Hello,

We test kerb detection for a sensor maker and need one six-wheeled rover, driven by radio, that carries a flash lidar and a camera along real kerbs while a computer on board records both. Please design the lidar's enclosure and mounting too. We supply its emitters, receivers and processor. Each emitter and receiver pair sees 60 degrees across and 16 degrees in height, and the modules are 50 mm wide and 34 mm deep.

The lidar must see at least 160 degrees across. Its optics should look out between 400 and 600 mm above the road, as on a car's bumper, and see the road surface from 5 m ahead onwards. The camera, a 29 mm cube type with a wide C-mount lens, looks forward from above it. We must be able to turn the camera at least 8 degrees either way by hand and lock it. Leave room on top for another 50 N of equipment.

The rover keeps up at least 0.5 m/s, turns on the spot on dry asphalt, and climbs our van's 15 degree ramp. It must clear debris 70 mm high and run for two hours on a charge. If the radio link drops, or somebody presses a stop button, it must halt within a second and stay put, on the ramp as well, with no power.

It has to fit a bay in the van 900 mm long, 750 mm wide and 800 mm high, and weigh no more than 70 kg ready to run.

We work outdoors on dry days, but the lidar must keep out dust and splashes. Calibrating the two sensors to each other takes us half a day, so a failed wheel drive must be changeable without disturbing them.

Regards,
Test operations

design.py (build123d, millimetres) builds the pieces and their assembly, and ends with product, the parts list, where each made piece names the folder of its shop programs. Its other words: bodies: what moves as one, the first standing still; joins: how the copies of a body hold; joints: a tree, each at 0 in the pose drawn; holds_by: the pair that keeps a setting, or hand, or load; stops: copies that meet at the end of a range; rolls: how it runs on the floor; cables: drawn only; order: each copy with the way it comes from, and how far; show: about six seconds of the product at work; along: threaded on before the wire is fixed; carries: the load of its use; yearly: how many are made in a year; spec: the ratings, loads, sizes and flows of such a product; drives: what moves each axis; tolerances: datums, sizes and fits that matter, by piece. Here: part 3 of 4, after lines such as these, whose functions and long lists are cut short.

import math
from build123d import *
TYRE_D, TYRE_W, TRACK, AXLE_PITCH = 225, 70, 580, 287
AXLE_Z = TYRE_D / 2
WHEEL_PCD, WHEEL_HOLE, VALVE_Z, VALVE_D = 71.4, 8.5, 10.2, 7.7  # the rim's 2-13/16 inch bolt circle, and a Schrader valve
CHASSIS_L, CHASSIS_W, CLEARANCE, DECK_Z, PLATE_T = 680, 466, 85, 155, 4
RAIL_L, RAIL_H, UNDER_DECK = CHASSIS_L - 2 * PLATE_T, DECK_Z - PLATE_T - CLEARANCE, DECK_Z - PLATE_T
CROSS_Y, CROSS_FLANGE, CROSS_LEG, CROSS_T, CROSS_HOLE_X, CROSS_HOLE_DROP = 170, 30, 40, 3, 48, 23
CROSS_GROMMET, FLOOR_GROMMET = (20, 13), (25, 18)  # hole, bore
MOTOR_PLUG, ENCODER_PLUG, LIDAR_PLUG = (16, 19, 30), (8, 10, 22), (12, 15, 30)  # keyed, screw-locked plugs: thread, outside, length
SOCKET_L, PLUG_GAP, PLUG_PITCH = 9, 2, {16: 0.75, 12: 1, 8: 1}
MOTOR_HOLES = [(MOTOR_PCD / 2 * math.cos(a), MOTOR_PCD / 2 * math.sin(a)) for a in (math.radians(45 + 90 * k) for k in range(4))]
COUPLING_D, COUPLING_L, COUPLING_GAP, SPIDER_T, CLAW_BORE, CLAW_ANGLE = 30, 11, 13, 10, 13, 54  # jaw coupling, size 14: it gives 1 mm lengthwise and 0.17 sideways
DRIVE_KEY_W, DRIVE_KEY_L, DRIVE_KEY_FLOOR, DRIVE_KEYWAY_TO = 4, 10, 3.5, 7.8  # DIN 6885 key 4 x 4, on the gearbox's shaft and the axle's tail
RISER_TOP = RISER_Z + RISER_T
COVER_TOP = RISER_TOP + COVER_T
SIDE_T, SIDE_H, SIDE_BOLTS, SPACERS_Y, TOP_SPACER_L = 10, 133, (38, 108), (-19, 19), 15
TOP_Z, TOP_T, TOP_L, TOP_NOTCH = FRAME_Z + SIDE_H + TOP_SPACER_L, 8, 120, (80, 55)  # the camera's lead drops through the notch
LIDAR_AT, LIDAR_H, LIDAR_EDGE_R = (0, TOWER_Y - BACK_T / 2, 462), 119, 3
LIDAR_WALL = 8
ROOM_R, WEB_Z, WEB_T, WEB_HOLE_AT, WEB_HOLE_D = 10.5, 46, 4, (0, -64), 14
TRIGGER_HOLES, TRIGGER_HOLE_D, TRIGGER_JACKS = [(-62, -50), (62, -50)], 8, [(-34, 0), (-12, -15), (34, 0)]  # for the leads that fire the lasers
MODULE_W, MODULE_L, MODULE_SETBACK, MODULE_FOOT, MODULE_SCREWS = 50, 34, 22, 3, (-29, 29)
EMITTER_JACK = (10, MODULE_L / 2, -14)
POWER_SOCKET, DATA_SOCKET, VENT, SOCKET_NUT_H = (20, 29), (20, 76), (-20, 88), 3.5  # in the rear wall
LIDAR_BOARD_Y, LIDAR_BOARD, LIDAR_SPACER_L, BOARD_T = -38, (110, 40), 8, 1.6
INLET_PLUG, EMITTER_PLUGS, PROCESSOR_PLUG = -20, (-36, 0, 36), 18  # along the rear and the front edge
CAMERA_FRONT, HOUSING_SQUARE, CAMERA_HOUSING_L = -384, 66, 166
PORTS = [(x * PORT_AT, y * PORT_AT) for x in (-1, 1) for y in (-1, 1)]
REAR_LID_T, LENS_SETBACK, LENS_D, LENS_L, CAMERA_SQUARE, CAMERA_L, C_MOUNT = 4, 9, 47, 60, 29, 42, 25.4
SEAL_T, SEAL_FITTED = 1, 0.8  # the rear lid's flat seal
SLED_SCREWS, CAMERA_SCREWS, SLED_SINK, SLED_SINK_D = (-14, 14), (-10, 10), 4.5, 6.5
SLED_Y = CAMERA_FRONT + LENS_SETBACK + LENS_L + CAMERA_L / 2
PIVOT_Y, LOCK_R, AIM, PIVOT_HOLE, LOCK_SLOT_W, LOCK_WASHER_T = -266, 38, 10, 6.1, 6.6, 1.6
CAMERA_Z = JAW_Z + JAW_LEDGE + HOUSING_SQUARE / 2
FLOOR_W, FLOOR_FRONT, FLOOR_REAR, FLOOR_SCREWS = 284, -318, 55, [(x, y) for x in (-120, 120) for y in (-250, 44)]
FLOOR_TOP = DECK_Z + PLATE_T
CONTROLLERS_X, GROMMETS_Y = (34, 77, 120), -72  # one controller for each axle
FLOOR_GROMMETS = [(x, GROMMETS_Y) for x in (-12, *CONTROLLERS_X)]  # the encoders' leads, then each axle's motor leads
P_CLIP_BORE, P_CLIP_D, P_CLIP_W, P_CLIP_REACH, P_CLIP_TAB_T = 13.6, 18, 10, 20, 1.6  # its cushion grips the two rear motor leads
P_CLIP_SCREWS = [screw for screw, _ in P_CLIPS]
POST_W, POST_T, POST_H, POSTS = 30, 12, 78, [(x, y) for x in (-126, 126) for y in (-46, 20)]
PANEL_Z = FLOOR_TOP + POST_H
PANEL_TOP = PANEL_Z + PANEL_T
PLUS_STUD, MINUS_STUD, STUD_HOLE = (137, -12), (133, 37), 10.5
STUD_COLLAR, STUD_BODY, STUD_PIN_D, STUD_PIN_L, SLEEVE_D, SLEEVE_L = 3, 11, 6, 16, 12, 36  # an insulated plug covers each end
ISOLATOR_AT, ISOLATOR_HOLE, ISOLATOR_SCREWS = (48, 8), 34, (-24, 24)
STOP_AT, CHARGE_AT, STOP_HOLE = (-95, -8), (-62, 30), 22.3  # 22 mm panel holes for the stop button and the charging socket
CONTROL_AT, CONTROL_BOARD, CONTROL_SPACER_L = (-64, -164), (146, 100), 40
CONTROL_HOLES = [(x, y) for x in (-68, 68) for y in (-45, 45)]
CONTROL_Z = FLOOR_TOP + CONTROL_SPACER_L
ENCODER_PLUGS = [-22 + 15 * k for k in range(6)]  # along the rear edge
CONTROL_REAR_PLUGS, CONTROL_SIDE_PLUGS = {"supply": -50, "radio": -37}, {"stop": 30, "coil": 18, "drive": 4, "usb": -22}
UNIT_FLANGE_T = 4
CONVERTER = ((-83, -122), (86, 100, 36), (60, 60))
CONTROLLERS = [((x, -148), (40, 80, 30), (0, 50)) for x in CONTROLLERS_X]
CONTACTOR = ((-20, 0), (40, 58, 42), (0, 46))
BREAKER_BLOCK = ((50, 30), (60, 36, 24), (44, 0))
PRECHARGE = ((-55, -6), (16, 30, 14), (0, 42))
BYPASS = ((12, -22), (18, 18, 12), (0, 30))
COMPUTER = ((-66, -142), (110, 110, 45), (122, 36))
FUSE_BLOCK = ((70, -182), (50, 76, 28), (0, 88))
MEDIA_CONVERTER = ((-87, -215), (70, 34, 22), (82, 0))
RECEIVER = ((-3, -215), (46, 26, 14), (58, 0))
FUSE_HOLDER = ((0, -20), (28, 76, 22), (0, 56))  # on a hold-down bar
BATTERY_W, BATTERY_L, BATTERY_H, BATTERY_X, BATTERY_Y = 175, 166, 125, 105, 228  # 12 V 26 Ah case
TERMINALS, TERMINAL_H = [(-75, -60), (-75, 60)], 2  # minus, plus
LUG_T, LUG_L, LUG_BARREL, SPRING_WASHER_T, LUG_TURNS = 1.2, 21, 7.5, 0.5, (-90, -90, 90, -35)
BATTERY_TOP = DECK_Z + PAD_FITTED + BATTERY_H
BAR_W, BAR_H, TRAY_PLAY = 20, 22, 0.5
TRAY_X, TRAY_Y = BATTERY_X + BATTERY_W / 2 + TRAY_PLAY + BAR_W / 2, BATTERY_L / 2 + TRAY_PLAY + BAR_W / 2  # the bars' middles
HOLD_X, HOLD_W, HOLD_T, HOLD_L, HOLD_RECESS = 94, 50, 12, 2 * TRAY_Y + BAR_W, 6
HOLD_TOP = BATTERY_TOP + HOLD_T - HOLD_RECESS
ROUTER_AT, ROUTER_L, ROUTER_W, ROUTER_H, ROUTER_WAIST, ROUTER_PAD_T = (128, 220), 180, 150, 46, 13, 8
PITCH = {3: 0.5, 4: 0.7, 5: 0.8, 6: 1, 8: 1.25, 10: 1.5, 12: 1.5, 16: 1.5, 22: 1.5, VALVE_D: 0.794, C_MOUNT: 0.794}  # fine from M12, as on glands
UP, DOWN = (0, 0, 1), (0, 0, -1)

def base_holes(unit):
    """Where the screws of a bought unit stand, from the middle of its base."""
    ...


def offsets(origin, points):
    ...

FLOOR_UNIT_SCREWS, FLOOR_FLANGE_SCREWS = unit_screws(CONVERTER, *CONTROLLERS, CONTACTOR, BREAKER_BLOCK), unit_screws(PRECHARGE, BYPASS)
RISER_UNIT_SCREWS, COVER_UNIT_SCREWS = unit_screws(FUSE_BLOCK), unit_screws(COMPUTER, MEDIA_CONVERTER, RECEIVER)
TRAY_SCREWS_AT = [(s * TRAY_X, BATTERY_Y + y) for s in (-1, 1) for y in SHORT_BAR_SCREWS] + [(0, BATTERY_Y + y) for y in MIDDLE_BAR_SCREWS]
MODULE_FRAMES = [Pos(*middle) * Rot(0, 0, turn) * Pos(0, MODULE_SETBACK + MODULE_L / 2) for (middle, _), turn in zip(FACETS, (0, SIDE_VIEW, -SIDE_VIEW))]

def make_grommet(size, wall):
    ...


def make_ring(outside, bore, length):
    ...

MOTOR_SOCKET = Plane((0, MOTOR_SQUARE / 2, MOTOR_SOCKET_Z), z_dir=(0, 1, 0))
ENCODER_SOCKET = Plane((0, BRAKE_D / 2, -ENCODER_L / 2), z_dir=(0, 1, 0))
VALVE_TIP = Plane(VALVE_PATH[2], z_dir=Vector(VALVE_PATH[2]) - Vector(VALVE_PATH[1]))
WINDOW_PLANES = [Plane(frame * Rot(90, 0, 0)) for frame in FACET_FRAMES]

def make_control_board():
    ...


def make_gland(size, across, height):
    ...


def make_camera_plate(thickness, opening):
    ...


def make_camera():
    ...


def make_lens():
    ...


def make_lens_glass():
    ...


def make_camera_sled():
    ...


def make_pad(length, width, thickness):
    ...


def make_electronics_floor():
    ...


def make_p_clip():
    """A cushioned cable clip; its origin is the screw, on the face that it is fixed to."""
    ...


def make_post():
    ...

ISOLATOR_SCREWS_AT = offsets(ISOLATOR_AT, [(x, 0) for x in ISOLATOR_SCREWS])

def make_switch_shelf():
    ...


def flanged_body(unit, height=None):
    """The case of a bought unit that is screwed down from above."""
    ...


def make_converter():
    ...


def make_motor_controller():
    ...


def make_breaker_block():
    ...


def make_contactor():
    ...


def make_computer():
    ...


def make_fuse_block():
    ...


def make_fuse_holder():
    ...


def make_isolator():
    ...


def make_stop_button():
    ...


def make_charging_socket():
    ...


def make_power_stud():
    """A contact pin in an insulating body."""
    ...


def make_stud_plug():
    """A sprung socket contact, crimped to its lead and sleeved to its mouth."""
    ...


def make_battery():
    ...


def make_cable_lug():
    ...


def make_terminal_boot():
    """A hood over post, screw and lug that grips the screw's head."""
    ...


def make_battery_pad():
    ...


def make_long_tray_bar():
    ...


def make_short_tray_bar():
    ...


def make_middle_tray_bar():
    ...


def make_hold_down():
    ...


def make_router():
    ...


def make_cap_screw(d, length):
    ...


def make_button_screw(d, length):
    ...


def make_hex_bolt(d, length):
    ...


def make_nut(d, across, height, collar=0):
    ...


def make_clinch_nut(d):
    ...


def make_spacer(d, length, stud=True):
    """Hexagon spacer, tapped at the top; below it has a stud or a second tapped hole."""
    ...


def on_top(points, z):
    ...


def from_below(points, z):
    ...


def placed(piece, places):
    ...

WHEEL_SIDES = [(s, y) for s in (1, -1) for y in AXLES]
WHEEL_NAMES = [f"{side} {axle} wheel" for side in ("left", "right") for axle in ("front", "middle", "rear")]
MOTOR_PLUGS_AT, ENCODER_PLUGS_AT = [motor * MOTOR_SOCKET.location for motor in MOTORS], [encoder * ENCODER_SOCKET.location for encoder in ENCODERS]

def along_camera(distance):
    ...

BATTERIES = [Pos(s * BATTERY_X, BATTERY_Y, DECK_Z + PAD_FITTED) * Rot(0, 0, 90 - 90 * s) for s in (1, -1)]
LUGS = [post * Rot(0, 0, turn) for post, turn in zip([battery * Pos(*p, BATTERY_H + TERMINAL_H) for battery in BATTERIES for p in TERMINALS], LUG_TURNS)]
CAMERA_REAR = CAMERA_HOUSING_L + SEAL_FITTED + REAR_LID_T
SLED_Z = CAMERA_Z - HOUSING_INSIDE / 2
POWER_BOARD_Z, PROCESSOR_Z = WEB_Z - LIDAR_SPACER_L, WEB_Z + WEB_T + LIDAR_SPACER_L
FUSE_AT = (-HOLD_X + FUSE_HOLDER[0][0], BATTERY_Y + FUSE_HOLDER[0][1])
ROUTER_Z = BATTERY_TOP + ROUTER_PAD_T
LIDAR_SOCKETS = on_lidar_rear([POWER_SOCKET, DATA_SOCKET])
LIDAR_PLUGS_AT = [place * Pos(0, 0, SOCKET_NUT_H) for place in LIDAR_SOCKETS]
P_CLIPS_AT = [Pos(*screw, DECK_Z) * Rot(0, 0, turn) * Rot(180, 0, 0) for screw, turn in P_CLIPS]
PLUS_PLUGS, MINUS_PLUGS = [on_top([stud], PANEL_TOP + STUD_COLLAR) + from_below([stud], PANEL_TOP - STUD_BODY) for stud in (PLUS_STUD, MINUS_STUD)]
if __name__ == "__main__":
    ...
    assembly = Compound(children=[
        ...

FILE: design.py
        along_camera(CAMERA_HOUSING_L) * make_camera_plate(SEAL_T, 52),  # Camera lid seal-1
        along_camera(CAMERA_HOUSING_L + SEAL_FITTED) * make_camera_plate(REAR_LID_T, 16),  # Camera lid-1
        *placed(make_button_screw(4, 16), [along_camera(CAMERA_REAR) * Pos(*p) for p in PORTS]),  # Camera lid screw
        along_camera(CAMERA_REAR) * make_gland(16, 19, 25),  # Camera gland-1
        Pos(0, SLED_Y, SLED_Z) * make_camera_sled(),  # Camera sled-1
        along_camera(LENS_SETBACK + LENS_L) * make_camera(),  # Camera-1
        *placed(make_cap_screw(3, 12), from_below([(x, SLED_Y) for x in CAMERA_SCREWS], SLED_Z + SLED_SINK)),  # Camera screw
        along_camera(LENS_SETBACK) * make_lens(),  # Lens-1
        along_camera(LENS_SETBACK + 1.5) * make_ring(LENS_D - 4.2, 34.2, 1.5),  # Lens ring-1
        along_camera(LENS_SETBACK) * make_lens_glass(),  # Lens glass-1

        Pos(0, 0, DECK_Z) * make_electronics_floor(),  # Electronics floor-1
        *placed(make_button_screw(4, 8), from_below(FLOOR_SCREWS, UNDER_DECK)),  # Floor screw
        *placed(make_grommet(FLOOR_GROMMET, PLATE_T), on_top(FLOOR_GROMMETS, DECK_Z)),  # Floor grommet
        *placed(make_p_clip(), P_CLIPS_AT),  # Cable clip
        *placed(make_button_screw(4, 8), from_below(P_CLIP_SCREWS, DECK_Z - P_CLIP_TAB_T)),  # Clip screw thread lock
        *placed(make_post(), on_top(POSTS, FLOOR_TOP)),  # Post
        *placed(make_button_screw(5, 12), from_below(POSTS, DECK_Z) + on_top(POSTS, PANEL_TOP)),  # Post screw thread lock
        Pos(0, 0, PANEL_Z) * make_switch_shelf(),  # Switch shelf-1
        Pos(*CONVERTER[0], FLOOR_TOP) * make_converter(),  # Converter-1
        *placed(make_motor_controller(), on_top([unit[0] for unit in CONTROLLERS], FLOOR_TOP)),  # Motor controller
        Pos(*CONTACTOR[0], FLOOR_TOP) * make_contactor(),  # Contactor-1
        Pos(*BREAKER_BLOCK[0], FLOOR_TOP) * make_breaker_block(),  # Breaker block-1
        Pos(*PRECHARGE[0], FLOOR_TOP) * flanged_body(PRECHARGE),  # Precharge resistor-1
        Pos(*BYPASS[0], FLOOR_TOP) * flanged_body(BYPASS),  # Bypass diode-1
        *placed(make_button_screw(4, 8), from_below(FLOOR_UNIT_SCREWS, DECK_Z) + on_top(FLOOR_FLANGE_SCREWS, FLOOR_TOP + UNIT_FLANGE_T) + on_top(offsets(FUSE_AT, base_holes(FUSE_HOLDER)), HOLD_TOP + UNIT_FLANGE_T)),  # Unit screw
        *placed(make_spacer(3, CONTROL_SPACER_L, stud=False), on_top(offsets(CONTROL_AT, CONTROL_HOLES), FLOOR_TOP)),  # Control board spacer
        *placed(make_cap_screw(3, 10), from_below(offsets(CONTROL_AT, CONTROL_HOLES), DECK_Z)),  # Spacer screw
        Pos(*CONTROL_AT, CONTROL_Z) * make_control_board(),  # Control board-1

        Pos(*ISOLATOR_AT, PANEL_TOP) * make_isolator(),  # Isolator-1
        Pos(*STOP_AT, PANEL_TOP) * make_stop_button(),  # Stop button-1
        *placed(make_nut(22, 27, 4), from_below([STOP_AT], PANEL_Z)),  # Stop button nut
        Pos(*CHARGE_AT, PANEL_TOP) * make_charging_socket(),  # Charging socket-1
        *placed(make_nut(22, 27, 4), from_below([CHARGE_AT], PANEL_Z)),  # Charging socket nut
        *placed(make_power_stud(), on_top([PLUS_STUD, MINUS_STUD], PANEL_TOP)),  # Power stud
        *placed(make_nut(10, 14, 4), from_below([PLUS_STUD, MINUS_STUD], PANEL_Z)),  # Power stud nut
        *placed(make_stud_plug(), PLUS_PLUGS),  # Plus plug
        *placed(make_stud_plug(), MINUS_PLUGS),  # Minus plug
        Pos(*COMPUTER[0], COVER_TOP) * make_computer(),  # Computer-1
        Pos(*FUSE_BLOCK[0], RISER_TOP) * make_fuse_block(),  # Fuse block-1
        Pos(*MEDIA_CONVERTER[0], COVER_TOP) * flanged_body(MEDIA_CONVERTER),  # Media converter-1
        Pos(*RECEIVER[0], COVER_TOP) * flanged_body(RECEIVER),  # Radio receiver-1
        *placed(make_button_screw(4, 10), on_top(RISER_UNIT_SCREWS, RISER_TOP + UNIT_FLANGE_T) + on_top(COVER_UNIT_SCREWS, COVER_TOP + UNIT_FLANGE_T) + on_top(ISOLATOR_SCREWS_AT, PANEL_TOP + UNIT_FLANGE_T)),  # Flange screw
        *placed(make_clinch_nut(4), from_below(ISOLATOR_SCREWS_AT, PANEL_Z)),  # Shelf nut

        *placed(make_long_tray_bar(), [Pos(0, BATTERY_Y + s * TRAY_Y, DECK_Z) for s in (-1, 1)]),  # Long tray bar
        *placed(make_short_tray_bar(), [Pos(s * TRAY_X, BATTERY_Y, DECK_Z) * Rot(0, 0, 90) for s in (-1, 1)]),  # Short tray bar
        Pos(0, BATTERY_Y, DECK_Z) * Rot(0, 0, 90) * make_middle_tray_bar(),  # Middle tray bar-1
        *placed(make_cap_screw(6, 30), on_top(TRAY_SCREWS_AT, DECK_Z + BAR_H)),  # Tray screw
        *placed(make_battery_pad(), [Pos(s * BATTERY_X, BATTERY_Y, DECK_Z) for s in (1, -1)]),  # Battery pad
        *placed(make_battery(), BATTERIES),  # Battery
        *placed(make_cable_lug(), LUGS),  # Cable lug
        *placed(make_ring(11, 5.3, SPRING_WASHER_T), [lug * Pos(0, 0, LUG_T) for lug in LUGS]),  # Terminal washer
        *placed(make_cap_screw(5, 8), [lug * Pos(0, 0, LUG_T + SPRING_WASHER_T) for lug in LUGS]),  # Terminal screw
        *placed(make_terminal_boot(), LUGS),  # Terminal boot
        *placed(make_hold_down(), [Pos(s * HOLD_X, BATTERY_Y, HOLD_TOP - HOLD_T) * Rot(0, 0, 90) for s in (1, -1)]),  # Hold-down
        *placed(make_hex_bolt(6, 130), on_top([(s * HOLD_X, BATTERY_Y + t * TRAY_Y) for s in (1, -1) for t in (-1, 1)], HOLD_TOP)),  # Hold-down bolt thread lock
        Pos(*FUSE_AT, HOLD_TOP) * make_fuse_holder(),  # Main fuse-1
        Pos(153, ROUTER_AT[1] - 8, BATTERY_TOP) * make_pad(50, 110, ROUTER_PAD_T),  # Router pad-1
        Pos(*ROUTER_AT, ROUTER_Z) * make_router(),  # Router-1
    ])


# ---- Product

def made(folder, material, finish="aluminium", **more):
    return {"folder": folder, "material": material, "finish": finish, **more}


def bought(name, finish, grams, material=None, threads=(), **more):
    return {"bought": name, "finish": finish, "grams": grams, **({"material": material} if material else {}), **({"threads": list(threads)} if threads else {}), **more}


def standard(name, finish="stainless steel"):
    return {"bought": name, "finish": finish}


def thread(d, start, end, male=False, pitch=None):
    return {"male": male, "d": d, "pitch": pitch or PITCH[d], "from": list(start), "to": list(end)}


def socket_thread(size, foot):
    return thread(size[0], foot.origin, foot.origin + SOCKET_L * foot.z_dir, True, PLUG_PITCH[size[0]])


def cable_plug(name, grams, size):
    return bought(name, "black plastic", grams, threads=[thread(size[0], (0, 0, PLUG_GAP), (0, 0, SOCKET_L), pitch=PLUG_PITCH[size[0]])])


def spacer(d, length, material, grams, stud=True):
    return bought(f"hexagon spacer M{d} x {length}, {'male' if stud else 'female'}-female", material, grams, material,
                  [thread(d, (0, 0, 0), (0, 0, 1 - 2 * d if stud else 3 * d - 2.5), stud), thread(d, (0, 0, length), (0, 0, length + 2.5 - 3 * d))])


def unit(name, finish, grams, sizes):
    return bought(name, finish, grams, threads=[thread(4, (*p, 0), (*p, 7)) for p in base_holes(sizes)])


def named(piece, *numbers):
    return [f"{piece}-{n}" for n in numbers]


def span(piece, last, first=1):
    return named(piece, *range(first, last + 1))


def of_wheel(k, piece, each=1):
    return span(piece, (k + 1) * each, k * each + 1)


def put(copies, way=None, travel=30):
    return {"put": [copies] if isinstance(copies, str) else copies, **({"from": list(way), "travel": travel} if way else {})}


def group(name, *steps):
    return {"group": name, "steps": list(steps)}


FRONT, REAR, LEFT, RIGHT = (0, -1, 0), (0, 1, 0), (1, 0, 0), (-1, 0, 0)
SHEET, BAR = "aluminium 5052-H32", "aluminium 6061-T6"
WHEEL = "pneumatic wheel 2.80/2.50-4 with tube on a split steel rim"
GEARMOTOR = "planetary gearmotor 52 mm, 81:1, 7 N m, gearbox good for 15 N m, 24 V 52 W brushless, with spring-applied brake 0.15 N m 4 W and magnetic encoder"
STUD_PLUG = "insulated plug for a 6 mm pin, 100 A, crimped to 10 mm2"
LENS = "C-mount lens 6 mm f/1.8"
WINDOW = "coated optical glass window 905 nm, 2 mm"
FILLER = "ER5356 filler rod, as laid by TIG"
WHEEL_PIECES = {"Axle": 1, "Bearing inner ring": 2, "Coupling key": 1, "Coupling": 2, "Coupling spider": 1, "Set screw thread lock": 1, "Gearmotor shaft": 1, "Hub spacer": 1, "Key": 1, "Hub": 1, "End washer": 1,
                "Axle screw thread lock": 1, "Axle cap": 1, "Tyre": 1, "Inner tube": 1, "Split rim": 1, "Valve": 1, "Valve cap": 1, "Wheel bolt": 4, "Wheel nut": 4}
CAMERA_BODY = ([f"{piece}-1" for piece in ("Camera base", "Fixed jaw", "Loose jaw", "Camera housing", "Camera lid seal", "Camera lid", "Camera gland",
                                           "Camera sled", "Camera", "Lens", "Lens ring", "Lens glass")]
               + span("Lock washer", 2) + span("Lock screw", 2) + span("Camera mount screw", 4) + span("Clamp screw", 2) + span("Camera lid screw", 4) + span("Camera screw", 2))
EDGE_WELD_PLATES = ["Skirt-1"] * 3 + ["Outer rail-1"] * 4 + ["Skirt-2"] * 3 + ["Outer rail-2"] * 4
WINDOWS = [("Front receiver window-1", 0), ("Front emitter window-1", 0), ("Side receiver window-1", 1), ("Side emitter window-1", 1), ("Side receiver window-2", 2), ("Side emitter window-2", 2)]


def wheel_joins(k):
    # The valve is vulcanised to the tube and the rail's nuts are self-clinching
    n = k + 1
    return [*[[ring, f"Axle-{n}", "press"] for ring in of_wheel(k, "Bearing inner ring", 2)], [f"Coupling-{2 * n}", f"Axle-{n}", "press"],
            [f"Axle cap-{n}", f"Axle screw thread lock-{n}", "press"], [f"Valve-{n}", f"Inner tube-{n}", "glue"],
            *[[nut, f"Inner rail-{k // 3 + 1}", "press"] for nut in of_wheel(k, "Rail nut", 4)]]


def housing_steps(k):
    n, s = k + 1, WHEEL_SIDES[k][0]
    out, inward = (s, 0, 0), (-s, 0, 0)
    return [group(f"axle {n}", put(f"Axle-{n}"),
                  put([f"Bearing inner ring-{2 * n - 1}", f"Bearing outer ring-{2 * n - 1}"], inward, 40), put([f"Bearing inner ring-{2 * n}", f"Bearing outer ring-{2 * n}"], out, 50),
                  put(f"Coupling key-{n}", DOWN, 15)),
            group(f"housing {n}", put(f"Bearing housing-{n}"), put(f"@axle {n}", out, 95), put(f"Bearing shim-{n}", out, 40), put(f"Circlip-{n}", out, 40), put(f"Coupling-{2 * n}", inward, 60)),
            {"put": [f"@housing {n}"], "path": [[-120 * s, 0, 0], [0, 0, -80]]}]


def motor_steps(k):
    """The coupling's halves plug together inside the housing, so a gearmotor comes off by its two plugs and four screws, from below."""
    n, s = k + 1, WHEEL_SIDES[k][0]
    out, inward = (s, 0, 0), (-s, 0, 0)
    return [group(f"motor {n}", put([f"Gearmotor-{n}", f"Gearmotor shaft-{n}", f"Encoder-{n}"]), put(f"Motor plate-{n}", out, 35), put(of_wheel(k, "Motor screw thread lock", 4), out),
                  put(f"Coupling-{2 * n - 1}", out), put(f"Set screw thread lock-{n}", DOWN, 15), put(f"Coupling spider-{n}", out)),
            {"put": [f"@motor {n}"], "path": [[-32 * s, 0, 0], [0, 0, -80]]},
            *[{"put": of_wheel(k, "Mount screw", 4)[side::2], "path": [[-30 * s, 0, 0], [0, s * way, 0], [0, 0, -80]]} for side, way in enumerate((-10, 10))]]


def plug_step(k):
    return put([f"Motor plug-{k + 1}", f"Encoder plug-{k + 1}"], REAR if WHEEL_SIDES[k][1] < GROMMETS_Y else FRONT, 15)


def wheel_steps(k):
    """The tube stays flat until the four bolts through rim and hub are tight."""
    n, s = k + 1, WHEEL_SIDES[k][0]
    out, inward = (s, 0, 0), (-s, 0, 0)
    return [put(f"Hub spacer-{n}", out, 40), put(f"Key-{n}", DOWN, 15),
            group(f"wheel {n}", put([f"Tyre-{n}", f"Inner tube-{n}", f"Split rim-{n}", f"Valve-{n}", f"Valve cap-{n}"]),
                  put(f"Hub-{n}", inward, 60), put(of_wheel(k, "Wheel bolt", 4), out, 60), put(of_wheel(k, "Wheel nut", 4), inward, 40)),
            put(f"@wheel {n}", out, 60), put(f"End washer-{n}", out, 40), put(f"Axle screw thread lock-{n}", out, 50), put(f"Axle cap-{n}", out, 40)]


def cable(d, colour, *points):
    return {"d": d, "finish": f"{colour} plastic", "through": [["chassis", list(p)] for p in points]}


def in_lidar(*points):
    return [tuple(a + b for a, b in zip(LIDAR_AT, p)) for p in points]


def along(place, *distances):
    """Points on the axis of a plug or socket."""
    return [tuple(round(c, 1) for c in (place * Pos(0, 0, z)).position) for z in distances]


def from_plug(place, size):
    return along(place, PLUG_GAP + size[2] - 2, PLUG_GAP + size[2] + 4)


def through_clip(place, side):
    """The way of one of the two leads that lie side by side in a cable clip."""
    return [tuple(round(c, 1) for c in (place * Pos(P_CLIP_REACH - side * P_CLIP_BORE / 4, end * (P_CLIP_W / 2 + 1), P_CLIP_D / 2)).position) for end in (1, -1)]


def motor_cables(k):
    """The motor lead (three phases, Hall sensors, brake) and the four-core encoder lead of one wheel."""
    s, y = WHEEL_SIDES[k]
    toward, hole_z = 1 if y < 0 else -1, UNDER_DECK - CROSS_HOLE_DROP
    ex, gx = FLOOR_GROMMETS[0][0], CONTROLLERS_X[k % 3]
    mx, nx, ny = gx + 4 * s, ex + 5 * math.cos(k * math.pi / 3), GROMMETS_Y + 5 * math.sin(k * math.pi / 3)
    power, signal = from_plug(MOTOR_PLUGS_AT[k], MOTOR_PLUG), from_plug(ENCODER_PLUGS_AT[k], ENCODER_PLUG)
    if y:
        power += [(s * (CROSS_HOLE_X + 2.2), toward * d - toward * CROSS_Y, hole_z) for d in (-16, 0, 14)]
        signal += [(s * (CROSS_HOLE_X - 3.8), toward * d - toward * CROSS_Y, hole_z) for d in (-16, 0, 14)]
    if y < 0:
        power += [(mx + 0.3 * (s * CROSS_HOLE_X - mx), -112, 116), (mx, -82, 122), (mx, GROMMETS_Y, 140)]
        signal += [(nx, ny - 24, 128)]
    elif y == 0:
        power += [(66, -71, 118), (mx - 6, -77, 132), (mx - 2, -75, 140)] if s > 0 else [(-56, -78, 112), (-19, -96, 105), (25, -88, 108), (54, -77, 122), (mx - 5, GROMMETS_Y, 142)]
        signal += [(0.5 * (s * 23 + nx), -62, 120)]
    else:
        power += [(18 * s - 5, 80, 141), *through_clip(P_CLIPS_AT[0], s), (3 + 3 * s, 2 * s - 21, DECK_Z - P_CLIP_D / 2), *through_clip(P_CLIPS_AT[1], s),
                  (70, 4 * s - 53, 139), (94 + 3 * s, 4 * s - 60, 132), (mx - 6, s - 70, 142)]
        signal += [(s * 8, 70, 132), (s * 4, -10, 132), (0.5 * nx, -46, 130)]
    power += [(mx, GROMMETS_Y, DECK_Z + 2), (mx + s, GROMMETS_Y - 5, 169), (gx + 10 * s, GROMMETS_Y - 22, 179), (gx + 12 * s, CONTROLLER_REAR, 179)]
    plug = (CONTROL_AT[0] + ENCODER_PLUGS[k], CONTROL_REAR, PLUG_Z)
    signal += [(nx, ny, 142), (nx, ny, DECK_Z), (nx, ny, FLOOR_TOP + 6), (nx + 0.1 * (plug[0] - nx), ny - 1, 186), ((nx + plug[0]) / 2, ny - 11, 203), (plug[0], plug[1] + 14 + PLUG_DEPTH, plug[2]), plug]
    return [cable(7, "black", *power), cable(3.5, "grey", *signal)]


def trigger_cable(k):
    """The coaxial lead by which the processor fires the emitter of a facet."""
    x, y = offsets((0, LIDAR_BOARD_Y), TRIGGER_JACKS)[(1, 2, 0)[k]]
    hx, hy = ((WEB_HOLE_AT[0] - 3, WEB_HOLE_AT[1] - 2), TRIGGER_HOLES[1], TRIGGER_HOLES[0])[k]
    jack = MODULE_FRAMES[k] * Pos(0, 0, WEB_Z) * Plane(EMITTER_JACK, z_dir=(0, 1, 0)).location
    top = PROCESSOR_Z + BOARD_T + 7
    return cable(1.8, "blue", *in_lidar((x, y, top - 1), (x, y, top + 5), ((x + hx) / 2, (y + hy) / 2, top + 11), (hx, hy, top + 3), (hx, hy, WEB_Z + WEB_T), (hx, hy, WEB_Z - 4), *along(jack, 10, 3)))


CONTROLLER_REAR = CONTROLLERS[0][0][1] + CONTROLLERS[0][1][1] / 2
COMMAND_Y, COMMAND_Z = CONTROLLER_REAR - 18, FLOOR_TOP + 18
COMPUTER_SOCKETS = [(COMPUTER[0][0] + COMPUTER[1][0] / 2 - 2, COMPUTER[0][1] + y, COVER_TOP + 18) for y in (-40, -20, 0, 20, 40)]
PLUG_DEPTH, PLUG_Z = 5, CONTROL_Z + 5  # the leads end inside their keyed plugs
CONTROL_REAR, CONTROL_SIDE = CONTROL_AT[1] + CONTROL_BOARD[1] / 2 - PLUG_DEPTH, CONTROL_AT[0] + CONTROL_BOARD[0] / 2 - PLUG_DEPTH
EMITTER_LEAD_Y = LIDAR_BOARD_Y - LIDAR_BOARD[1] / 2 + PLUG_DEPTH


def from_lug(k):
    """The first two points of the lead that is crimped into a battery lug."""
    return [tuple(round(c, 1) for c in (LUGS[k] * Pos(x, 0, LUG_BARREL / 2 - 0.5)).position) for x in (LUG_L - 2, LUG_L + 5)]


# 24 V rail, two 12 V 26 Ah batteries in series, 60 A main fuse, 10 mm2: plus stud, isolator, contactor, breaker block; back by its return bus and the minus stud.
#   The block feeds three two-channel controllers, one an axle, each through a 20 A breaker and a two-core 2.5 mm2 lead.
#   Each gearmotor has a channel of its own, limited to 6 A (3.5 A at rated torque; 36 A for all six), and to its rated current after 10 s.
#   Its ten-core lead carries the phases (0.75 mm2), the Hall sensors and that channel's brake output (24 V, 0.17 A), and ends in a keyed plug.
#   Across the contactor lie a 47 ohm resistor, which charges the controllers' capacitors before it closes and passes 0.5 A at most, too little
#   to lift the brakes, and a diode, which leads braking current back to the batteries while it is open.
#   The keyed charging socket lies behind the main fuse and ahead of the isolator, on 6 mm2. No live metal is bare on top of the rover.
# 12 V rail, 8 A, from the converter, which is fed by 6 mm2 ahead of the contactor, and has a 6 mm2 plus and return lead to the fuse block: lidar (1.7 A),
#   computer (3 A), router (1 A), media converter (0.3 A) and control board (0.6 A), each by a two-core lead. The camera takes its power over Ethernet from the computer.
# 5 V rail, 0.3 A, made on the control board: six encoders (four-core leads) and the radio receiver.
# The contactor's 12 V coil (0.35 A) is in series with the stop button's break contact and the control board's MOSFET. Its auxiliary contact enables the controllers.
#   So the stop button, radio loss, the isolator or a blown fuse cuts the drives and drops all six brakes.
#   On the board, supply (JST XH), stop button (VH) and coil (PH) have a plug series each, so these two-core leads can't be swapped.
#   The board's left and right speed commands and the enable line loop through the three controllers.
# In the lidar, the power board feeds the three emitters and the processor, which feeds and reads the three receivers.
#   Its inlet is a VH plug, the emitters' 12 V outlets are two-pole XH, and the processor's 5 V outlet is four-pole XH.
#   The processor fires each emitter through a coaxial lead and counts the time of flight from that pulse; the leads' delay is calibrated out.
CABLES = [
    *[lead for k in range(6) for lead in motor_cables(k)],
    cable(7, "black", *from_lug(1), (21, 243, 298), (0, 234, 298), (-21, 243, 298), *from_lug(2)[::-1]),  # series link
    cable(7, "red", *from_lug(3), (-61, 191, 302), (-72, 197, HOLD_TOP + 11), (-82, 200, HOLD_TOP + 13)),  # battery to main fuse
    cable(10, "red", (-82, 220, HOLD_TOP + 13), (-45, 214, 314), (5, 170, 316), (50, 128, 319), (92, 96, 320), (116, 40, 320), (130, -48, 314), (130, -120, 316), (112, -165, 322), (60, -185, 318),
          (26, -150, 302), (28, -89, 292), (63, -35, 291), (93, -14, 311), (128, -12, 304), *along(PLUS_PLUGS[0], SLEEVE_L + 8, SLEEVE_L - 2)),  # main fuse to plus stud
    cable(7, "black", *from_lug(0), (32, 117, 298), (61, 83, 294), (105, 56, 302), (126, 42, 298), *along(MINUS_PLUGS[0], SLEEVE_L + 4, SLEEVE_L - 2)),  # battery to minus stud
    cable(7, "red", *along(PLUS_PLUGS[1], SLEEVE_L - 2, SLEEVE_L + 4), (129, -9, 173), (104, -2, 169), (85, 2, 185), (70, 6, 200), (60, 8, 208)),  # plus stud to isolator
    cable(7, "red", (36, 8, 208), (14, 4, 207), (-6, 0, 207)),  # isolator to contactor
    cable(7, "red", (-32, 3, 207), (-32, 21, 205), (-18, 38, 192), (0, 36, 176), (20, 28, 170)),  # contactor to breaker block
    cable(7, "black", *along(MINUS_PLUGS[1], SLEEVE_L - 2, SLEEVE_L + 4), (125, 37, 174), (104, 37, 167), (80, 37, 168)),  # minus stud to return bus
    *[cable(7, "grey", (x, 12, 170), (x + 0.05 * (to - x), -10, 174), (x + 0.4 * (to - x), -42, 190), (x + 0.85 * (to - x), -72, 196), (to, -94, 187), (to, CONTROLLER_REAR, 183))
      for x, to in zip((32, 50, 68), CONTROLLERS_X)],  # breaker block to controllers
    cable(3, "red", (-9, 3, 204), (-14, 18, 207), (-34, 27, 212), (-52, 22, 196), (-55, 5, 173)),  # contactor's battery side to precharge resistor
    cable(3, "red", (-55, -17, 173), (-54, -15, 190), (-47, -7, 204), (-34, 0, 206)),  # precharge resistor to its drive side
    cable(5, "red", (-31, -3, 208), (-26, -19, 209), (-8, -29, 202), (7, -27, 186), (10, -26, 171)),  # drive side to the diode's anode
    cable(5, "red", (14, -17, 171), (15, -17, 188), (8, -9, 204), (-6, -2, 208)),  # cathode to the battery side
    cable(5, "red", (57, 11, 207), (50, 27, 208), (20, 34, 214), (-20, 30, 221), (-53, 28, 221)),  # isolator's battery side to charging socket
    cable(5, "black", (30, 43, 177), (26, 44, 192), (4, 46, 205), (-30, 42, 217), (-54, 34, 220)),  # return bus to charging socket
    cable(5, "red", (39, 5, 208), (30, -24, 202), (-6, -42, 192), (-50, -40, 182), (-66, -52, 176), (-68, -62, 174)),  # isolator to converter
    cable(5, "black", (40, 48, 170), (32, 61, 170), (5, 66, 170), (-34, 56, 171), (-68, 30, 173), (-78, -10, 174), (-78, -62, 174)),  # return bus to converter
    cable(2, "orange", (-118, -172, 190), (-123, -196, 193), (-123, -215, 193), (-116, -217, 190), (-108, -208, 189), (-106, -172, 190)),  # the converter's remote-on link
    cable(5, "red", (-98, -62, 174), (-95, -49, 180), (-86, -43, 197), (-62, -58, 208), (-41, -72, 217), (-36, -76, 234), (-31, -74, 252), (-10, -68, 266), (30, -58, 275), (72, -50, 281), (100, -60, 278),
          (98, -95, 262), (85, -128, 250), (82, -144, 249)),  # converter to fuse block
    cable(5, "black", (-88, -62, 174), (-85, -52, 178), (-72, -46, 192), (-58, -58, 202), (-33, -71, 215), (-29, -77, 229), (-23, -71, 246), (6, -64, 252), (42, -80, 250), (57, -114, 249), (59, -144, 249)),  # its return
    cable(6, "red", (89, -152, RISER_TOP + 17), (87, -140, 290), (70, -83, 331), (66, -63, 372), (70, -105, 401), (55, -150, 414), (30, -172, 452), (21, -190, 485), *from_plug(LIDAR_PLUGS_AT[0], LIDAR_PLUG)[::-1]),  # fuse block to lidar
    cable(4, "red", *along(LIDAR_SOCKETS[0], 1 - LIDAR_WALL), *in_lidar((20, -15, 31), (20, -23, 33))),  # its socket to the power board
    cable(3.5, "black", (51, -176, RISER_TOP + 17), (43, -177, 270), (21, -180, 270), (0, -182, 262), COMPUTER_SOCKETS[0]),  # fuse block to computer
    cable(3.5, "black", (51, -212, RISER_TOP + 17), (44, -212, 271), (0, -215, 270), (-36, -215, 259), (-52, -215, 256)),  # fuse block to media converter
    cable(3.5, "black", (89, -164, RISER_TOP + 17), (80, -158, 305), (40, -84, 367), (30, -21, 369), (30, 48, 366), (30, 102, 342), (30, 170, 324), (26, 200, 322), (38, 212, 322)),  # fuse block to router
    cable(3.5, "black", (51, -152, RISER_TOP + 17), (46, -142, 272), (26, -106, 274), (3, -80, 262), (-5, -76, 240), (-10, -77, 219), (-30, -84, 212), (-66, -90, 212), (-104, -94, 206),
          (CONTROL_AT[0] + CONTROL_REAR_PLUGS["supply"], CONTROL_REAR, PLUG_Z)),  # fuse block to control board
    cable(4, "grey", (20, -208, 251), (32, -198, 251), (30, -150, 251), (22, -100, 255), (8, -80, 255), (1, -73, 238), (-4, -72, 214), (-30, -76, 207), (-69, -86, 217), (-98, -97, 208),
          (CONTROL_AT[0] + CONTROL_REAR_PLUGS["radio"], CONTROL_REAR, PLUG_Z)),  # radio receiver to control board
    cable(4, "yellow", (CONTROL_SIDE, CONTROL_AT[1] + CONTROL_SIDE_PLUGS["stop"], PLUG_Z), (19, -127, 206), (19, -90, 203), (0, -54, 200), (-59, -31, 193), (-88, -12, 192), (*STOP_AT, PANEL_TOP - 34)),  # control board to stop button
    cable(4, "yellow", (CONTROL_SIDE, CONTROL_AT[1] + CONTROL_SIDE_PLUGS["coil"], PLUG_Z), (23, -139, 207), (23, -95, 198), (6, -55, 187), (-15, -37, 178), (-20, -19, 176)),  # control board to contactor coil
    cable(4, "grey", (CONTROL_SIDE, CONTROL_AT[1] + CONTROL_SIDE_PLUGS["drive"], PLUG_Z), (18, -158, 203), (28, -142, 201), (29, -129, 193), (29, COMMAND_Y, COMMAND_Z)),  # control board to the first controller
    cable(3, "yellow", (-14, -18, 186), (-6, -34, 184), (4, -60, 180), (11, -100, 192), (17, -121, 197), (23, COMMAND_Y, 190), (23, COMMAND_Y, COMMAND_Z)),  # auxiliary contact to its enable input
    *[cable(3.5, "grey", (a + 8, COMMAND_Y, COMMAND_Z), (a + 9, COMMAND_Y, 187), ((a + b) / 2, COMMAND_Y, 195), (b - 9, COMMAND_Y, 187), (b - 8, COMMAND_Y, COMMAND_Z))
      for a, b in zip(CONTROLLERS_X, CONTROLLERS_X[1:])],  # commands and enable, on to the next
    cable(3.5, "black", (CONTROL_SIDE, CONTROL_AT[1] + CONTROL_SIDE_PLUGS["usb"], PLUG_Z), (20, -186, 205), (34, -178, 212), (40, -150, 215), (26, -104, 215), (-1, -84, 216), (-15, -78, 228), (-15, -78, 254), (3, -82, 269),
          (8, -96, 265), (0, -103, 260), COMPUTER_SOCKETS[4]),  # control board to computer
    cable(4, "black", *in_lidar((24, -26, 67), (21, -19, 74), (20, -13, 76)), *along(LIDAR_SOCKETS[1], 1 - LIDAR_WALL)),  # lidar processor to its socket
    cable(5, "black", *from_plug(LIDAR_PLUGS_AT[1], LIDAR_PLUG), (16, -194, 530), (4, -188, 500), (-20, -198, 430), (-50, -207, 325), (-80, -214, 290), (-87, -215, COVER_TOP + 22)),  # lidar to media converter
    cable(4, "grey", (-60, -207, COVER_TOP + 22), (-54, -207, 280), (-26, -208, 287), (6, -198, 284), (13, -172, 274), (2, -162, 262), COMPUTER_SOCKETS[1]),  # media converter to computer
    cable(4, "black", COMPUTER_SOCKETS[3], (0, -120, 264), (9, -106, 286), (-2, -50, 318), (-4, 40, 336), (6, 140, 330), (12, 215, 324), (24, 232, 322), (38, 234, 322)),  # computer to router
    {"d": 6, "finish": "grey plastic", "through": [["camera", [0, SLED_Y + CAMERA_L / 2 + 8, CAMERA_Z]], *[["camera", [0, CAMERA_FRONT + CAMERA_REAR + out, CAMERA_Z]] for out in (-10, 8, 25)],
                                                   *[["chassis", list(p)] for p in ((0, -165, 640), (-4, -166, 580), (0, -168, 450), (11, -152, 320), (13, -144, 279), (2, -142, 265), COMPUTER_SOCKETS[2])]]},  # camera to computer
    cable(3, "black", (180, -266, 548), (181, -265, 491), (177, -263, 441), (174, -260, 398), (175, -252, 368), (178, -225, 361), (178, -185, 366), (179, -150, 362), (162, -148, 357), (155, -173, 351), (152, -205, 352),
          (168, -220, 349), (182, -207, 341), (180, -182, 331), (179, -141, 336), (164, -132, 342), (148, -150, 346), (135, -190, 350), (112, -210, 314), (62, -222, 286), (34, -222, 258), (20, -222, 251)),  # antenna to radio receiver
    cable(4, "grey", *in_lidar((0, EMITTER_LEAD_Y, 33), (0, -68, 29), (0, -79, 28))),  # power board to emitters
    *[cable(4, "grey", *in_lidar((s * EMITTER_PLUGS[-1], EMITTER_LEAD_Y, 33), (s * 44, -68, 30), (s * 62, -72, 26), (s * 84, -64, 22))) for s in (-1, 1)],
    cable(4, "grey", *in_lidar((-PROCESSOR_PLUG, EMITTER_LEAD_Y, 33), (-9, -63, 34), (1, -65, 44), (4, -62, 54), (13, -62, 69), (22, -45, 79), (24, -28, 66))),  # power board to processor
    cable(4, "grey", *in_lidar((0, -53, 66), (0, -60, 76), (0, -79, 80))),  # receivers to processor
    *[cable(4, "grey", *in_lidar((s * 24, -53, 66), (s * 32, -58, 78), (s * 60, -68, 82), (s * 84, -64, 82))) for s in (-1, 1)],
    *[trigger_cable(k) for k in range(3)],
]

product = {
    "name": "Six-wheeled lidar test rover",
    "yearly": 1,
    "pieces": {  # "thread lock" in a name: the screw goes in with medium-strength anaerobic locker
        "Deck": made("deck", SHEET), "Skirt": made("skirt", SHEET), "Outer rail": made("outer_rail", SHEET), "Inner rail": made("inner_rail", SHEET),
        "Cross member": made("cross_member", BAR),
        **{f"{place} weld": bought(FILLER, "aluminium", grams, SHEET) for place, grams in (("Edge", 8), ("Seam", 6), ("Corner", 3), ("Skirt", 1), ("Deck", 2))},
        "Rail nut": standard("CLINCH M6"), "Deck nut": standard("CLINCH M6"), "Channel nut": standard("CLINCH M5"), "Shelf nut": standard("CLINCH M4"), "Cover nut": standard("CLINCH M4"),
        "Cross member grommet": bought("grommet 20 x 13 for a 3 mm wall", "black rubber", 2, "rubber EPDM"),
        "Slot grommet": bought("edge-protection channel for a 15 mm plate, cut to 135 long", "black rubber", 5, "rubber EPDM"),
        "Floor grommet": bought("grommet 25 x 18 for a 4 mm wall", "black rubber", 3, "rubber EPDM"),
        "Cable clip": bought("P-clip 14 mm for M4, aluminium band 10 wide with EPDM cushion", "aluminium", 3, SHEET), "Clip screw thread lock": standard("ISO7380 M4x8"),

        "Bearing housing": made("bearing_housing", BAR), "Motor plate": made("motor_plate", BAR),
        "Axle": made("axle", "steel C45", "zinc steel"), "Hub spacer": made("hub_spacer", "steel C45", "zinc steel"),
        "Hub": made("hub", BAR, "black paint"), "End washer": made("end_washer", "steel C45", "blackened steel"),
        "Bearing outer ring": standard("BEARING 6002", "steel"), "Bearing inner ring": standard("BEARING 6002", "steel"),
        "Circlip": bought("circlip DIN 472 32 x 1.2", "stainless steel", 3, "stainless spring steel 301", flexible=True),
        "Key": bought("parallel key DIN 6885 A 5 x 5 x 18", "stainless steel", 4, "stainless steel 304"),
        "Bearing shim": bought("shim ring DIN 988 22 x 32 x 0.5", "stainless steel", 2, "stainless steel 304"),
        "Coupling": bought("jaw coupling hub, size 14, bore 12 H7 with keyway", "steel", 60, "sintered steel", [thread(4, (COUPLING_D / 2, 0, -COUPLING_L / 2), (DRIVE_KEYWAY_TO, 0, -COUPLING_L / 2))]),
        "Coupling spider": bought("jaw coupling spider, size 14, 98 Shore A, 12.5 N m, 25 at peak", "red rubber", 4, "TPU"),
        "Coupling key": bought("parallel key DIN 6885 B 4 x 4 x 10", "steel", 1, "steel C45"),
        "Gearmotor": bought(GEARMOTOR, "steel", 1180, threads=[*[thread(5, (*p, 0), (*p, -10)) for p in MOTOR_HOLES], socket_thread(MOTOR_PLUG, MOTOR_SOCKET)]),
        "Gearmotor shaft": bought(GEARMOTOR, "steel", 35), "Encoder": bought(GEARMOTOR, "black plastic", 20, threads=[socket_thread(ENCODER_PLUG, ENCODER_SOCKET)]),
        "Motor plug": cable_plug("keyed hybrid plug M16, 3 x 8 A and 7 signals", 22, MOTOR_PLUG), "Encoder plug": cable_plug("keyed plug M8, 4 poles", 6, ENCODER_PLUG),
        "Set screw thread lock": standard("ISO4026 M4x6", "blackened steel"), "Motor screw thread lock": standard("ISO10642 M5x16"), "Mount screw": standard("ISO4762 M6x25"),
        "Axle screw thread lock": standard("ISO4017 M6x16"), "Axle cap": bought("push-on cap for an M6 hexagon head", "black plastic", 1, "HDPE"),
        "Tyre": bought(WHEEL, "black rubber", 690, "rubber NR"), "Inner tube": bought(WHEEL, "black rubber", 110, "rubber EPDM"), "Split rim": bought(WHEEL, "black paint", 390, "steel DC01"),
        "Valve": bought(WHEEL, "brass", 8, "brass C360", [thread(VALVE_D, VALVE_TIP.origin, VALVE_TIP.origin - 7 * VALVE_TIP.z_dir, True)]), "Valve cap": bought(WHEEL, "black plastic", 1, "PP", [thread(VALVE_D, (0, 0, -6.5), (0, 0, 0))]),
        "Wheel bolt": standard("ISO4017 M8x20", "zinc steel"), "Wheel nut": standard("ISO7040 M8", "zinc steel"),

        "Riser wall": made("riser_wall", BAR), "Riser top": made("riser_top", BAR), "Riser cover": made("riser_cover", SHEET), "Tower channel": made("tower_channel", "aluminium 6063-T6"),
        "Lidar shelf": made("lidar_shelf", BAR), "Back plate": made("back_plate", BAR), "Side plate": made("side_plate", BAR), "Top plate": made("top_plate", BAR), "Brace": made("brace", BAR),
        "Deck screw thread lock": standard("ISO4762 M6x16"), "Riser screw": standard("ISO10642 M6x25"), "Tower screw": standard("ISO4762 M5x25"), "Channel screw": standard("ISO7380 M5x10"),
        "Frame screw": standard("ISO4762 M8x25", "zinc steel"), "Brace screw thread lock": standard("ISO4762 M8x20", "zinc steel"), "Top plate screw": standard("ISO7380 M4x16"),
        "Tower washer": standard("ISO7089 M5"), "Cover screw": standard("ISO7380 M4x10"), "Top spacer": spacer(4, TOP_SPACER_L, "brass", 5),
        "Antenna": bought("2.4 GHz blade antenna with lead", "black plastic", 25, "ASA"), "Antenna pad": bought("self-adhesive hook-and-loop pad 24 x 32", "black plastic", 2, "foam"),

        "Lidar case": made("lidar_case", BAR, "#22252b paint"), "Lidar lid": made("lidar_lid", SHEET), "Lidar gasket": made("lidar_gasket", "foam", "black rubber"),
        "Lid shim": bought("shim ring DIN 988 3 x 6 x 1", "stainless steel", 0.2, "stainless steel 304"),
        "Front receiver window": bought(WINDOW + ", 68 x 58", "#1f5a5c clear", 20, "glass"), "Front emitter window": bought(WINDOW + ", 68 x 35", "#1f5a5c clear", 12, "glass"),
        "Side receiver window": bought(WINDOW + ", 75 x 58", "#1f5a5c clear", 22, "glass"), "Side emitter window": bought(WINDOW + ", 75 x 35", "#1f5a5c clear", 13, "glass"),
        "Lidar receiver": bought("flash lidar receiver module, 60 x 16 degrees, 5 V 1.5 W", "#16302a plastic", 70, threads=[thread(3, (x, 0, 0), (x, 0, MODULE_FOOT)) for x in MODULE_SCREWS]),
        "Lidar emitter": bought("pulsed laser emitter module 905 nm, class 1, 12 V 3 W, with trigger input", "#4a3550 plastic", 45),
        "Lidar processor": bought("FPGA processor module with three trigger outputs and 100BASE-T1, 5 V 5 W", "green plastic", 40),
        "Gap filler": bought("thermal gap filler 3.5 W/m K, as dispensed", "grey rubber", 20, "silicone"),  # leads the processor's 5 W into the web at 2.6 K/W
        "Lidar power board": made("lidar_power_board", "FR4", "green plastic"),
        "Lid screw": standard("ISO10642 M3x10"), "Module screw": standard("ISO4762 M3x12"), "Board screw": standard("ISO4762 M3x6"), "Lidar screw": standard("ISO4762 M6x25"),
        "Lidar board spacer": spacer(3, LIDAR_SPACER_L, "stainless steel", 1),
        "Lidar socket": bought("sealed panel socket M12, keyed for power or for data", "stainless steel", 12, threads=[thread(12, (0, 0, 0), (0, 0, -LIDAR_WALL), True), socket_thread(LIDAR_PLUG, Plane.XY.offset(SOCKET_NUT_H))]),
        "Lidar plug": cable_plug("sealed plug M12, keyed for power or for data", 14, LIDAR_PLUG),
        "Lidar vent": bought("membrane vent plug M12 x 1.5", "black plastic", 2, "PA6", [thread(12, (0, 0, 0), (0, 0, -6), True)]),

        "Camera base": made("camera_base", BAR), "Fixed jaw": made("fixed_jaw", BAR), "Loose jaw": made("loose_jaw", BAR), "Camera sled": made("camera_sled", BAR),
        "Lock washer": standard("ISO7089 M6"), "Lock screw": standard("ISO4017 M6x20"),

        "Camera mount screw": standard("ISO10642 M4x12"), "Clamp screw": standard("ISO4762 M4x50"), "Camera lid screw": standard("ISO7380 M4x16"), "Camera screw": standard("ISO4762 M3x12"),
        "Camera housing": bought("dovetail camera housing 66 x 66 x 166, anodised", "aluminium", 440, "aluminium 6063-T6", [thread(4, (*p, CAMERA_HOUSING_L), (*p, CAMERA_HOUSING_L - 14)) for p in PORTS]),
        "Camera lid": bought("rear lid for a 66 mm camera housing, M16", "aluminium", 36, BAR, [thread(16, (0, 0, REAR_LID_T), (0, 0, 0))]),
        "Camera lid seal": bought("lid seal for a 66 mm camera housing", "black rubber", 2, "rubber EPDM"), "Camera gland": standard("GLAND M16", "grey plastic"),
        "Camera": bought("machine-vision camera 29 x 29 x 42, GigE PoE 3 W", "black paint", 90,
                         threads=[*[thread(3, (x, -CAMERA_SQUARE / 2, CAMERA_L / 2), (x, 5 - CAMERA_SQUARE / 2, CAMERA_L / 2)) for x in CAMERA_SCREWS],
                                  thread(C_MOUNT, (0, 0, 0), (0, 0, 5))]),
        "Lens": bought(LENS, "black paint", 130, threads=[thread(C_MOUNT, (0, 0, LENS_L), (0, 0, LENS_L + 4), True)]),
        "Lens ring": bought(LENS, "aluminium", 2), "Lens glass": bought(LENS, "#3a1838 plastic", 12, "glass"),

        "Electronics floor": made("electronics_floor", SHEET), "Post": made("post", BAR), "Switch shelf": made("switch_shelf", SHEET), "Control board": made("control_board", "FR4", "green plastic"),
        "Floor screw": standard("ISO7380 M4x8"), "Post screw thread lock": standard("ISO7380 M5x12"), "Unit screw": standard("ISO7380 M4x8"), "Flange screw": standard("ISO7380 M4x10"),
        "Control board spacer": spacer(3, CONTROL_SPACER_L, "stainless steel", 8, stud=False), "Spacer screw": standard("ISO4762 M3x10"),
        "Converter": unit("DC-DC converter 24 V to 12 V 100 W with input fuse", "grey paint", 330, CONVERTER),
        "Motor controller": unit("two-channel brushless motor controller 24 V 2 x 10 A, regenerative, each channel with current limit and brake output", "black paint", 90, CONTROLLERS[0]),
        "Contactor": unit("sealed DC contactor 24 V 100 A, coil 12 V 4 W, with auxiliary contact", "black plastic", 190, CONTACTOR),
        "Breaker block": unit("covered distribution block 24 V 100 A with three self-resetting 20 A circuit breakers and return bus", "black plastic", 90, BREAKER_BLOCK),
        "Precharge resistor": bought("wire-wound resistor 47 ohm 25 W in an aluminium case", "aluminium", 15),
        "Bypass diode": bought("Schottky diode module 100 V 60 A with insulated base", "black plastic", 25),
        "Computer": bought("fanless computer 12 V 35 W with PoE port", "dark grey paint", 600),
        "Fuse block": bought("six-way blade fuse block 12 V with return bus", "black plastic", 120),
        "Media converter": bought("100BASE-T1 media converter 12 V 3 W", "dark grey paint", 70),
        "Radio receiver": bought("radio-control receiver 2.4 GHz 5 V with failsafe", "black plastic", 15),
        "Isolator": bought("battery isolator switch 24 V 100 A", "steel", 110),
        "Stop button": bought("latching emergency stop button 22 mm, break contact 24 V 3 A", "red plastic", 35, threads=[thread(22, (0, 0, 0), (0, 0, -14), True)]),
        "Stop button nut": bought("panel nut M22 x 1.5", "black plastic", 2, "PA6", [thread(22, (0, 0, 0), (0, 0, 4))]),
        "Charging socket": bought("keyed two-pole panel socket 22 mm, 24 V 60 A, with shrouded contacts and cap", "black plastic", 30, threads=[thread(22, (0, 0, 0), (0, 0, -14), True)]),
        "Charging socket nut": bought("panel nut M22 x 1.5", "black plastic", 2, "PA6", [thread(22, (0, 0, 0), (0, 0, 4))]),
        "Power stud": bought("insulated feed-through terminal 100 A, M10, with a 6 mm pin at each end", "steel", 18, threads=[thread(10, (0, 0, 0), (0, 0, -STUD_BODY), True)]),
        "Plus plug": bought(STUD_PLUG, "red plastic", 12), "Minus plug": bought(STUD_PLUG, "black plastic", 12),
        "Power stud nut": bought("panel nut M10", "stainless steel", 3, "stainless steel 304", [thread(10, (0, 0, 0), (0, 0, 4))]),

        "Long tray bar": made("long_tray_bar", BAR), "Short tray bar": made("short_tray_bar", BAR), "Middle tray bar": made("middle_tray_bar", BAR),
        "Hold-down": made("hold_down", BAR), "Battery pad": made("battery_pad", "foam", "black rubber"),
        "Tray screw": standard("ISO4762 M6x30", "blackened steel"), "Hold-down bolt thread lock": standard("ISO4017 M6x130"), "Terminal screw": standard("ISO4762 M5x8"),
        "Cable lug": bought("crimp lug 10 mm2 for M5, tinned", "steel", 5, "copper"), "Terminal washer": standard("DIN137 M5"),
        "Terminal boot": bought("push-on insulating boot for an M5 battery terminal", "black rubber", 2, "rubber EPDM"),
        "Battery": bought("sealed lead-acid battery 12 V 26 Ah", "black plastic", 7700, threads=[thread(5, (*p, BATTERY_H + TERMINAL_H), (*p, BATTERY_H - 8)) for p in TERMINALS]),
        "Main fuse": bought("MIDI fuse 32 V 60 A in a covered holder", "red plastic", 45),
        "Router": bought("Wi-Fi router 12 V 12 W", "black plastic", 330), "Router pad": bought("self-adhesive hook-and-loop pad 50 x 110", "light grey plastic", 8, "foam"),
    },
    "bodies": {"chassis": ["Deck-1"], **{name: [copy for piece, each in WHEEL_PIECES.items() for copy in of_wheel(k, piece, each)] for k, name in enumerate(WHEEL_NAMES)}, "camera": CAMERA_BODY},
    "joins": [
        *[["Deck-1", plate, "weld"] for piece in ("Skirt", "Outer rail", "Inner rail", "Cross member") for plate in span(piece, 2)],
        *[[skirt, rail, "weld"] for skirt in span("Skirt", 2) for rail in span("Outer rail", 2) + span("Inner rail", 2)],
        *[[member, rail, "weld"] for member in span("Cross member", 2) for rail in span("Inner rail", 2)],
        *[[bead, plate, "weld"] for bead, plate in zip(span("Edge weld", 14), EDGE_WELD_PLATES)],
        *[[bead, skirt, "weld"] for piece in ("Corner weld", "Skirt weld") for bead, skirt in zip(span(piece, 4), named("Skirt", 2, 2, 1, 1))],
        *[[bead, "Deck-1", "weld"] for bead in span("Deck weld", 6)],
        *[[bead, skirt, "weld"] for bead, skirt in zip(span("Seam weld", 4), named("Skirt", 1, 1, 2, 2))],
        *[[nut, "Deck-1", "press"] for nut in span("Deck nut", 6)], *[[nut, "Riser cover-1", "press"] for nut in span("Cover nut", 8)], *[[nut, "Switch shelf-1", "press"] for nut in span("Shelf nut", 2)],
        *[[nut, f"Tower channel-{k // 4 + 1}", "press"] for k, nut in enumerate(span("Channel nut", 8))],
        *[join for k in range(6) for join in wheel_joins(k)],
        *[[window, "Lidar case-1", "glue"] for window, _ in WINDOWS],  # elastic polyurethane bond
        *[[gasket, "Lidar case-1", "glue"] for gasket in span("Lidar gasket", 2)],  # the foam is self-adhesive on one side
        *[[plug, stud, "press"] for piece, stud in (("Plus plug", "Power stud-1"), ("Minus plug", "Power stud-2")) for plug in span(piece, 2)],  # the sprung contact grips its pin
        ["Gap filler-1", "Lidar case-1", "glue"],  # it cures in place and only clings
        *[[boot, screw, "press"] for boot, screw in zip(span("Terminal boot", 4), span("Terminal screw", 4))],
        ["Lens glass-1", "Lens-1", "glue"], ["Lens ring-1", "Lens-1", "glue"],
        ["Loose jaw-1", "Camera housing-1", "clamp"], ["Fixed jaw-1", "Camera housing-1", "clamp"],
        ["Antenna pad-1", "Side plate-2", "glue"], ["Antenna-1", "Antenna pad-1", "glue"], ["Router pad-1", "Battery-1", "glue"], ["Router-1", "Router pad-1", "glue"], *[[pad, "Deck-1", "glue"] for pad in span("Battery pad", 2)],
    ],
    "joints": [*[{"name": name, "type": "hinge", "on": "chassis", "moves": name, "at": [s * TRACK / 2, y, AXLE_Z], "axis": [1, 0, 0]} for name, (s, y) in zip(WHEEL_NAMES, WHEEL_SIDES)],
               {"name": "camera aim", "type": "hinge", "on": "chassis", "moves": "camera", "at": [0, PIVOT_Y, TOP_Z + TOP_T], "axis": [0, 0, 1], "range": [-AIM, AIM], "holds_by": ["Lock washer-1", "Top plate-1"]}],
    "stops": [{"joint": "camera aim", "at": end, "between": ["Lock screw-1", "Top plate-1"]} for end in (-AIM, AIM)],
    # 0.125 N m at 4000 rpm, 81:1 at 70%: 7 N m at 49 rpm, 0.58 m/s. Each motor's own 6 A limit sets the peak.
    # With its payload (65 kg) a turn on the spot asks 5.5, 6.2 and 7.6 N m a wheel at a friction of 0.8, 0.9 and 1.12, and 10 on the corner wheels alone at 0.8.
    # Each brake holds 12 N m at the wheel without power; a slope of 15 degrees asks 3.1
    "drives": [{"joint": name, "by": [f"Gearmotor-{k + 1}", f"Gearmotor shaft-{k + 1}"], "rated": 7, "peak": 12, "speed": 296, "brake": True} for k, name in enumerate(WHEEL_NAMES)],
    "rolls": {"along": list(FRONT), "wheels": [[name, f"Tyre-{k + 1}"] for k, name in enumerate(WHEEL_NAMES)]},
    "carries": [{"on": ["Top plate-1"], "newtons": 50}],
    "cables": CABLES,
    "order": [
        put("Deck-1"), put(span("Deck nut", 6), DOWN),
        *[step for n, out in ((1, LEFT), (2, RIGHT)) for step in (group(f"inner rail {n}", put(f"Inner rail-{n}"), put(span("Rail nut", 12 * n, 12 * n - 11), out)), put(f"@inner rail {n}", DOWN))],
        put(span("Cross member", 2), DOWN, 80), put("Skirt-1", FRONT), put("Skirt-2", REAR), put("Outer rail-1", LEFT), put("Outer rail-2", RIGHT),
        put(span("Seam weld", 4), UP), put(span("Edge weld", 14) + span("Deck weld", 6), UP), put(named("Corner weld", 1, 2) + named("Skirt weld", 1, 2), REAR), put(named("Corner weld", 3, 4) + named("Skirt weld", 3, 4), FRONT),
        put(named("Cross member grommet", 1, 2), FRONT), put(named("Cross member grommet", 3, 4), REAR),
        put(span("Riser wall", 2) + span("Long tray bar", 2), UP), put(span("Deck screw thread lock", 10), DOWN, 90), put(span("Short tray bar", 2) + ["Middle tray bar-1"], UP), put(span("Tray screw", 6), UP, 40),
        *[step for k in range(6) for step in housing_steps(k)], *[step for k in range(6) for step in motor_steps(k)], *[plug_step(k) for k in range(6)],
        group("switch shelf", put("Switch shelf-1"), put(span("Shelf nut", 2), DOWN), put(["Isolator-1", "Stop button-1", "Charging socket-1", *span("Power stud", 2)], UP, 50),
              put(["Stop button nut-1", "Charging socket nut-1", *span("Power stud nut", 2)], DOWN, 40), put(["Plus plug-2", "Minus plug-2"], DOWN), put(named("Flange screw", 11, 12), UP)),
        group("electronics", put("Electronics floor-1"), put(span("Floor grommet", 4), UP),
              put(["Converter-1", *span("Motor controller", 3), "Contactor-1", "Breaker block-1", "Precharge resistor-1", "Bypass diode-1", *span("Post", 4)], UP),
              put(span("Unit screw", 14) + span("Post screw thread lock", 4), DOWN), put(span("Unit screw", 18, 15), UP),
              put(span("Control board spacer", 4), UP, 50), put(span("Spacer screw", 4), DOWN), put("Control board-1", UP), put(span("Board screw", 12, 9), UP),
              put("@switch shelf", UP, 60), put(span("Post screw thread lock", 8, 5), UP)),
        put("@electronics", UP, 90), put(span("Floor screw", 4), DOWN, 90), put(span("Cable clip", 2), DOWN, 90), put(span("Clip screw thread lock", 2), DOWN, 90),
        *[group(f"channel {n}", put(f"Tower channel-{n}"), {"put": span("Channel nut", 4 * n, 4 * n - 3), "path": [[0, 0, 10], [0, 30, 0]]}) for n in (1, 2)],
        group("tower", put("Back plate-1"), put("Side plate-1", RIGHT), put("Side plate-2", LEFT), put("Frame screw-2", RIGHT), put("Frame screw-4", LEFT), put("Lidar shelf-1", DOWN),
              put("@channel 2", DOWN), {"put": span("Tower washer", 4), "path": [[0, 0, -5], [0, 30, 0]]}, {"put": span("Tower screw", 8, 5), "path": [[0, 0, -30], [0, 30, 0]]},
              put("@channel 1", DOWN), {"put": span("Channel screw", 4), "path": [[0, 0, -20], [0, 30, 0]]},
              put("Riser top-1", DOWN), put(span("Tower screw", 4), DOWN), put("Slot grommet-1", UP),
              put("Fuse block-1", UP), put(span("Flange screw", 2), UP)),
        put("@tower", UP), put(span("Riser screw", 4), UP),
        group("riser cover", put("Riser cover-1"), put(span("Cover nut", 8), DOWN), put(["Computer-1", "Media converter-1", "Radio receiver-1"], UP), put(span("Flange screw", 10, 3), UP)),
        put("@riser cover", UP), put(span("Cover screw", 4), UP),
        put("Brace-1", RIGHT), put("Brace-2", LEFT), put(["Frame screw-1", "Brace screw thread lock-1"], RIGHT), put(["Frame screw-3", "Brace screw thread lock-2"], LEFT),
        group("lidar", put("Lidar case-1"), *[put(window, WINDOW_PLANES[k].z_dir, 15) for window, k in WINDOWS],
              put(span("Lidar receiver", 3) + span("Lidar board spacer", 8, 5), UP, 80), put(span("Lidar emitter", 3) + span("Lidar board spacer", 4), DOWN, 60), put(span("Module screw", 6), DOWN, 60),
              put("Lidar power board-1", DOWN, 50), put(span("Board screw", 4), DOWN, 50), put("Gap filler-1", UP, 70), put("Lidar processor-1", UP, 70), put(span("Board screw", 8, 5), UP, 70),
              put(span("Lidar socket", 2) + ["Lidar vent-1"], REAR),
              *[put(copies, way) for n, way in ((1, DOWN), (2, UP)) for copies in (f"Lidar gasket-{n}", span("Lid shim", 6 * n, 6 * n - 5), f"Lidar lid-{n}", span("Lid screw", 6 * n, 6 * n - 5))]),
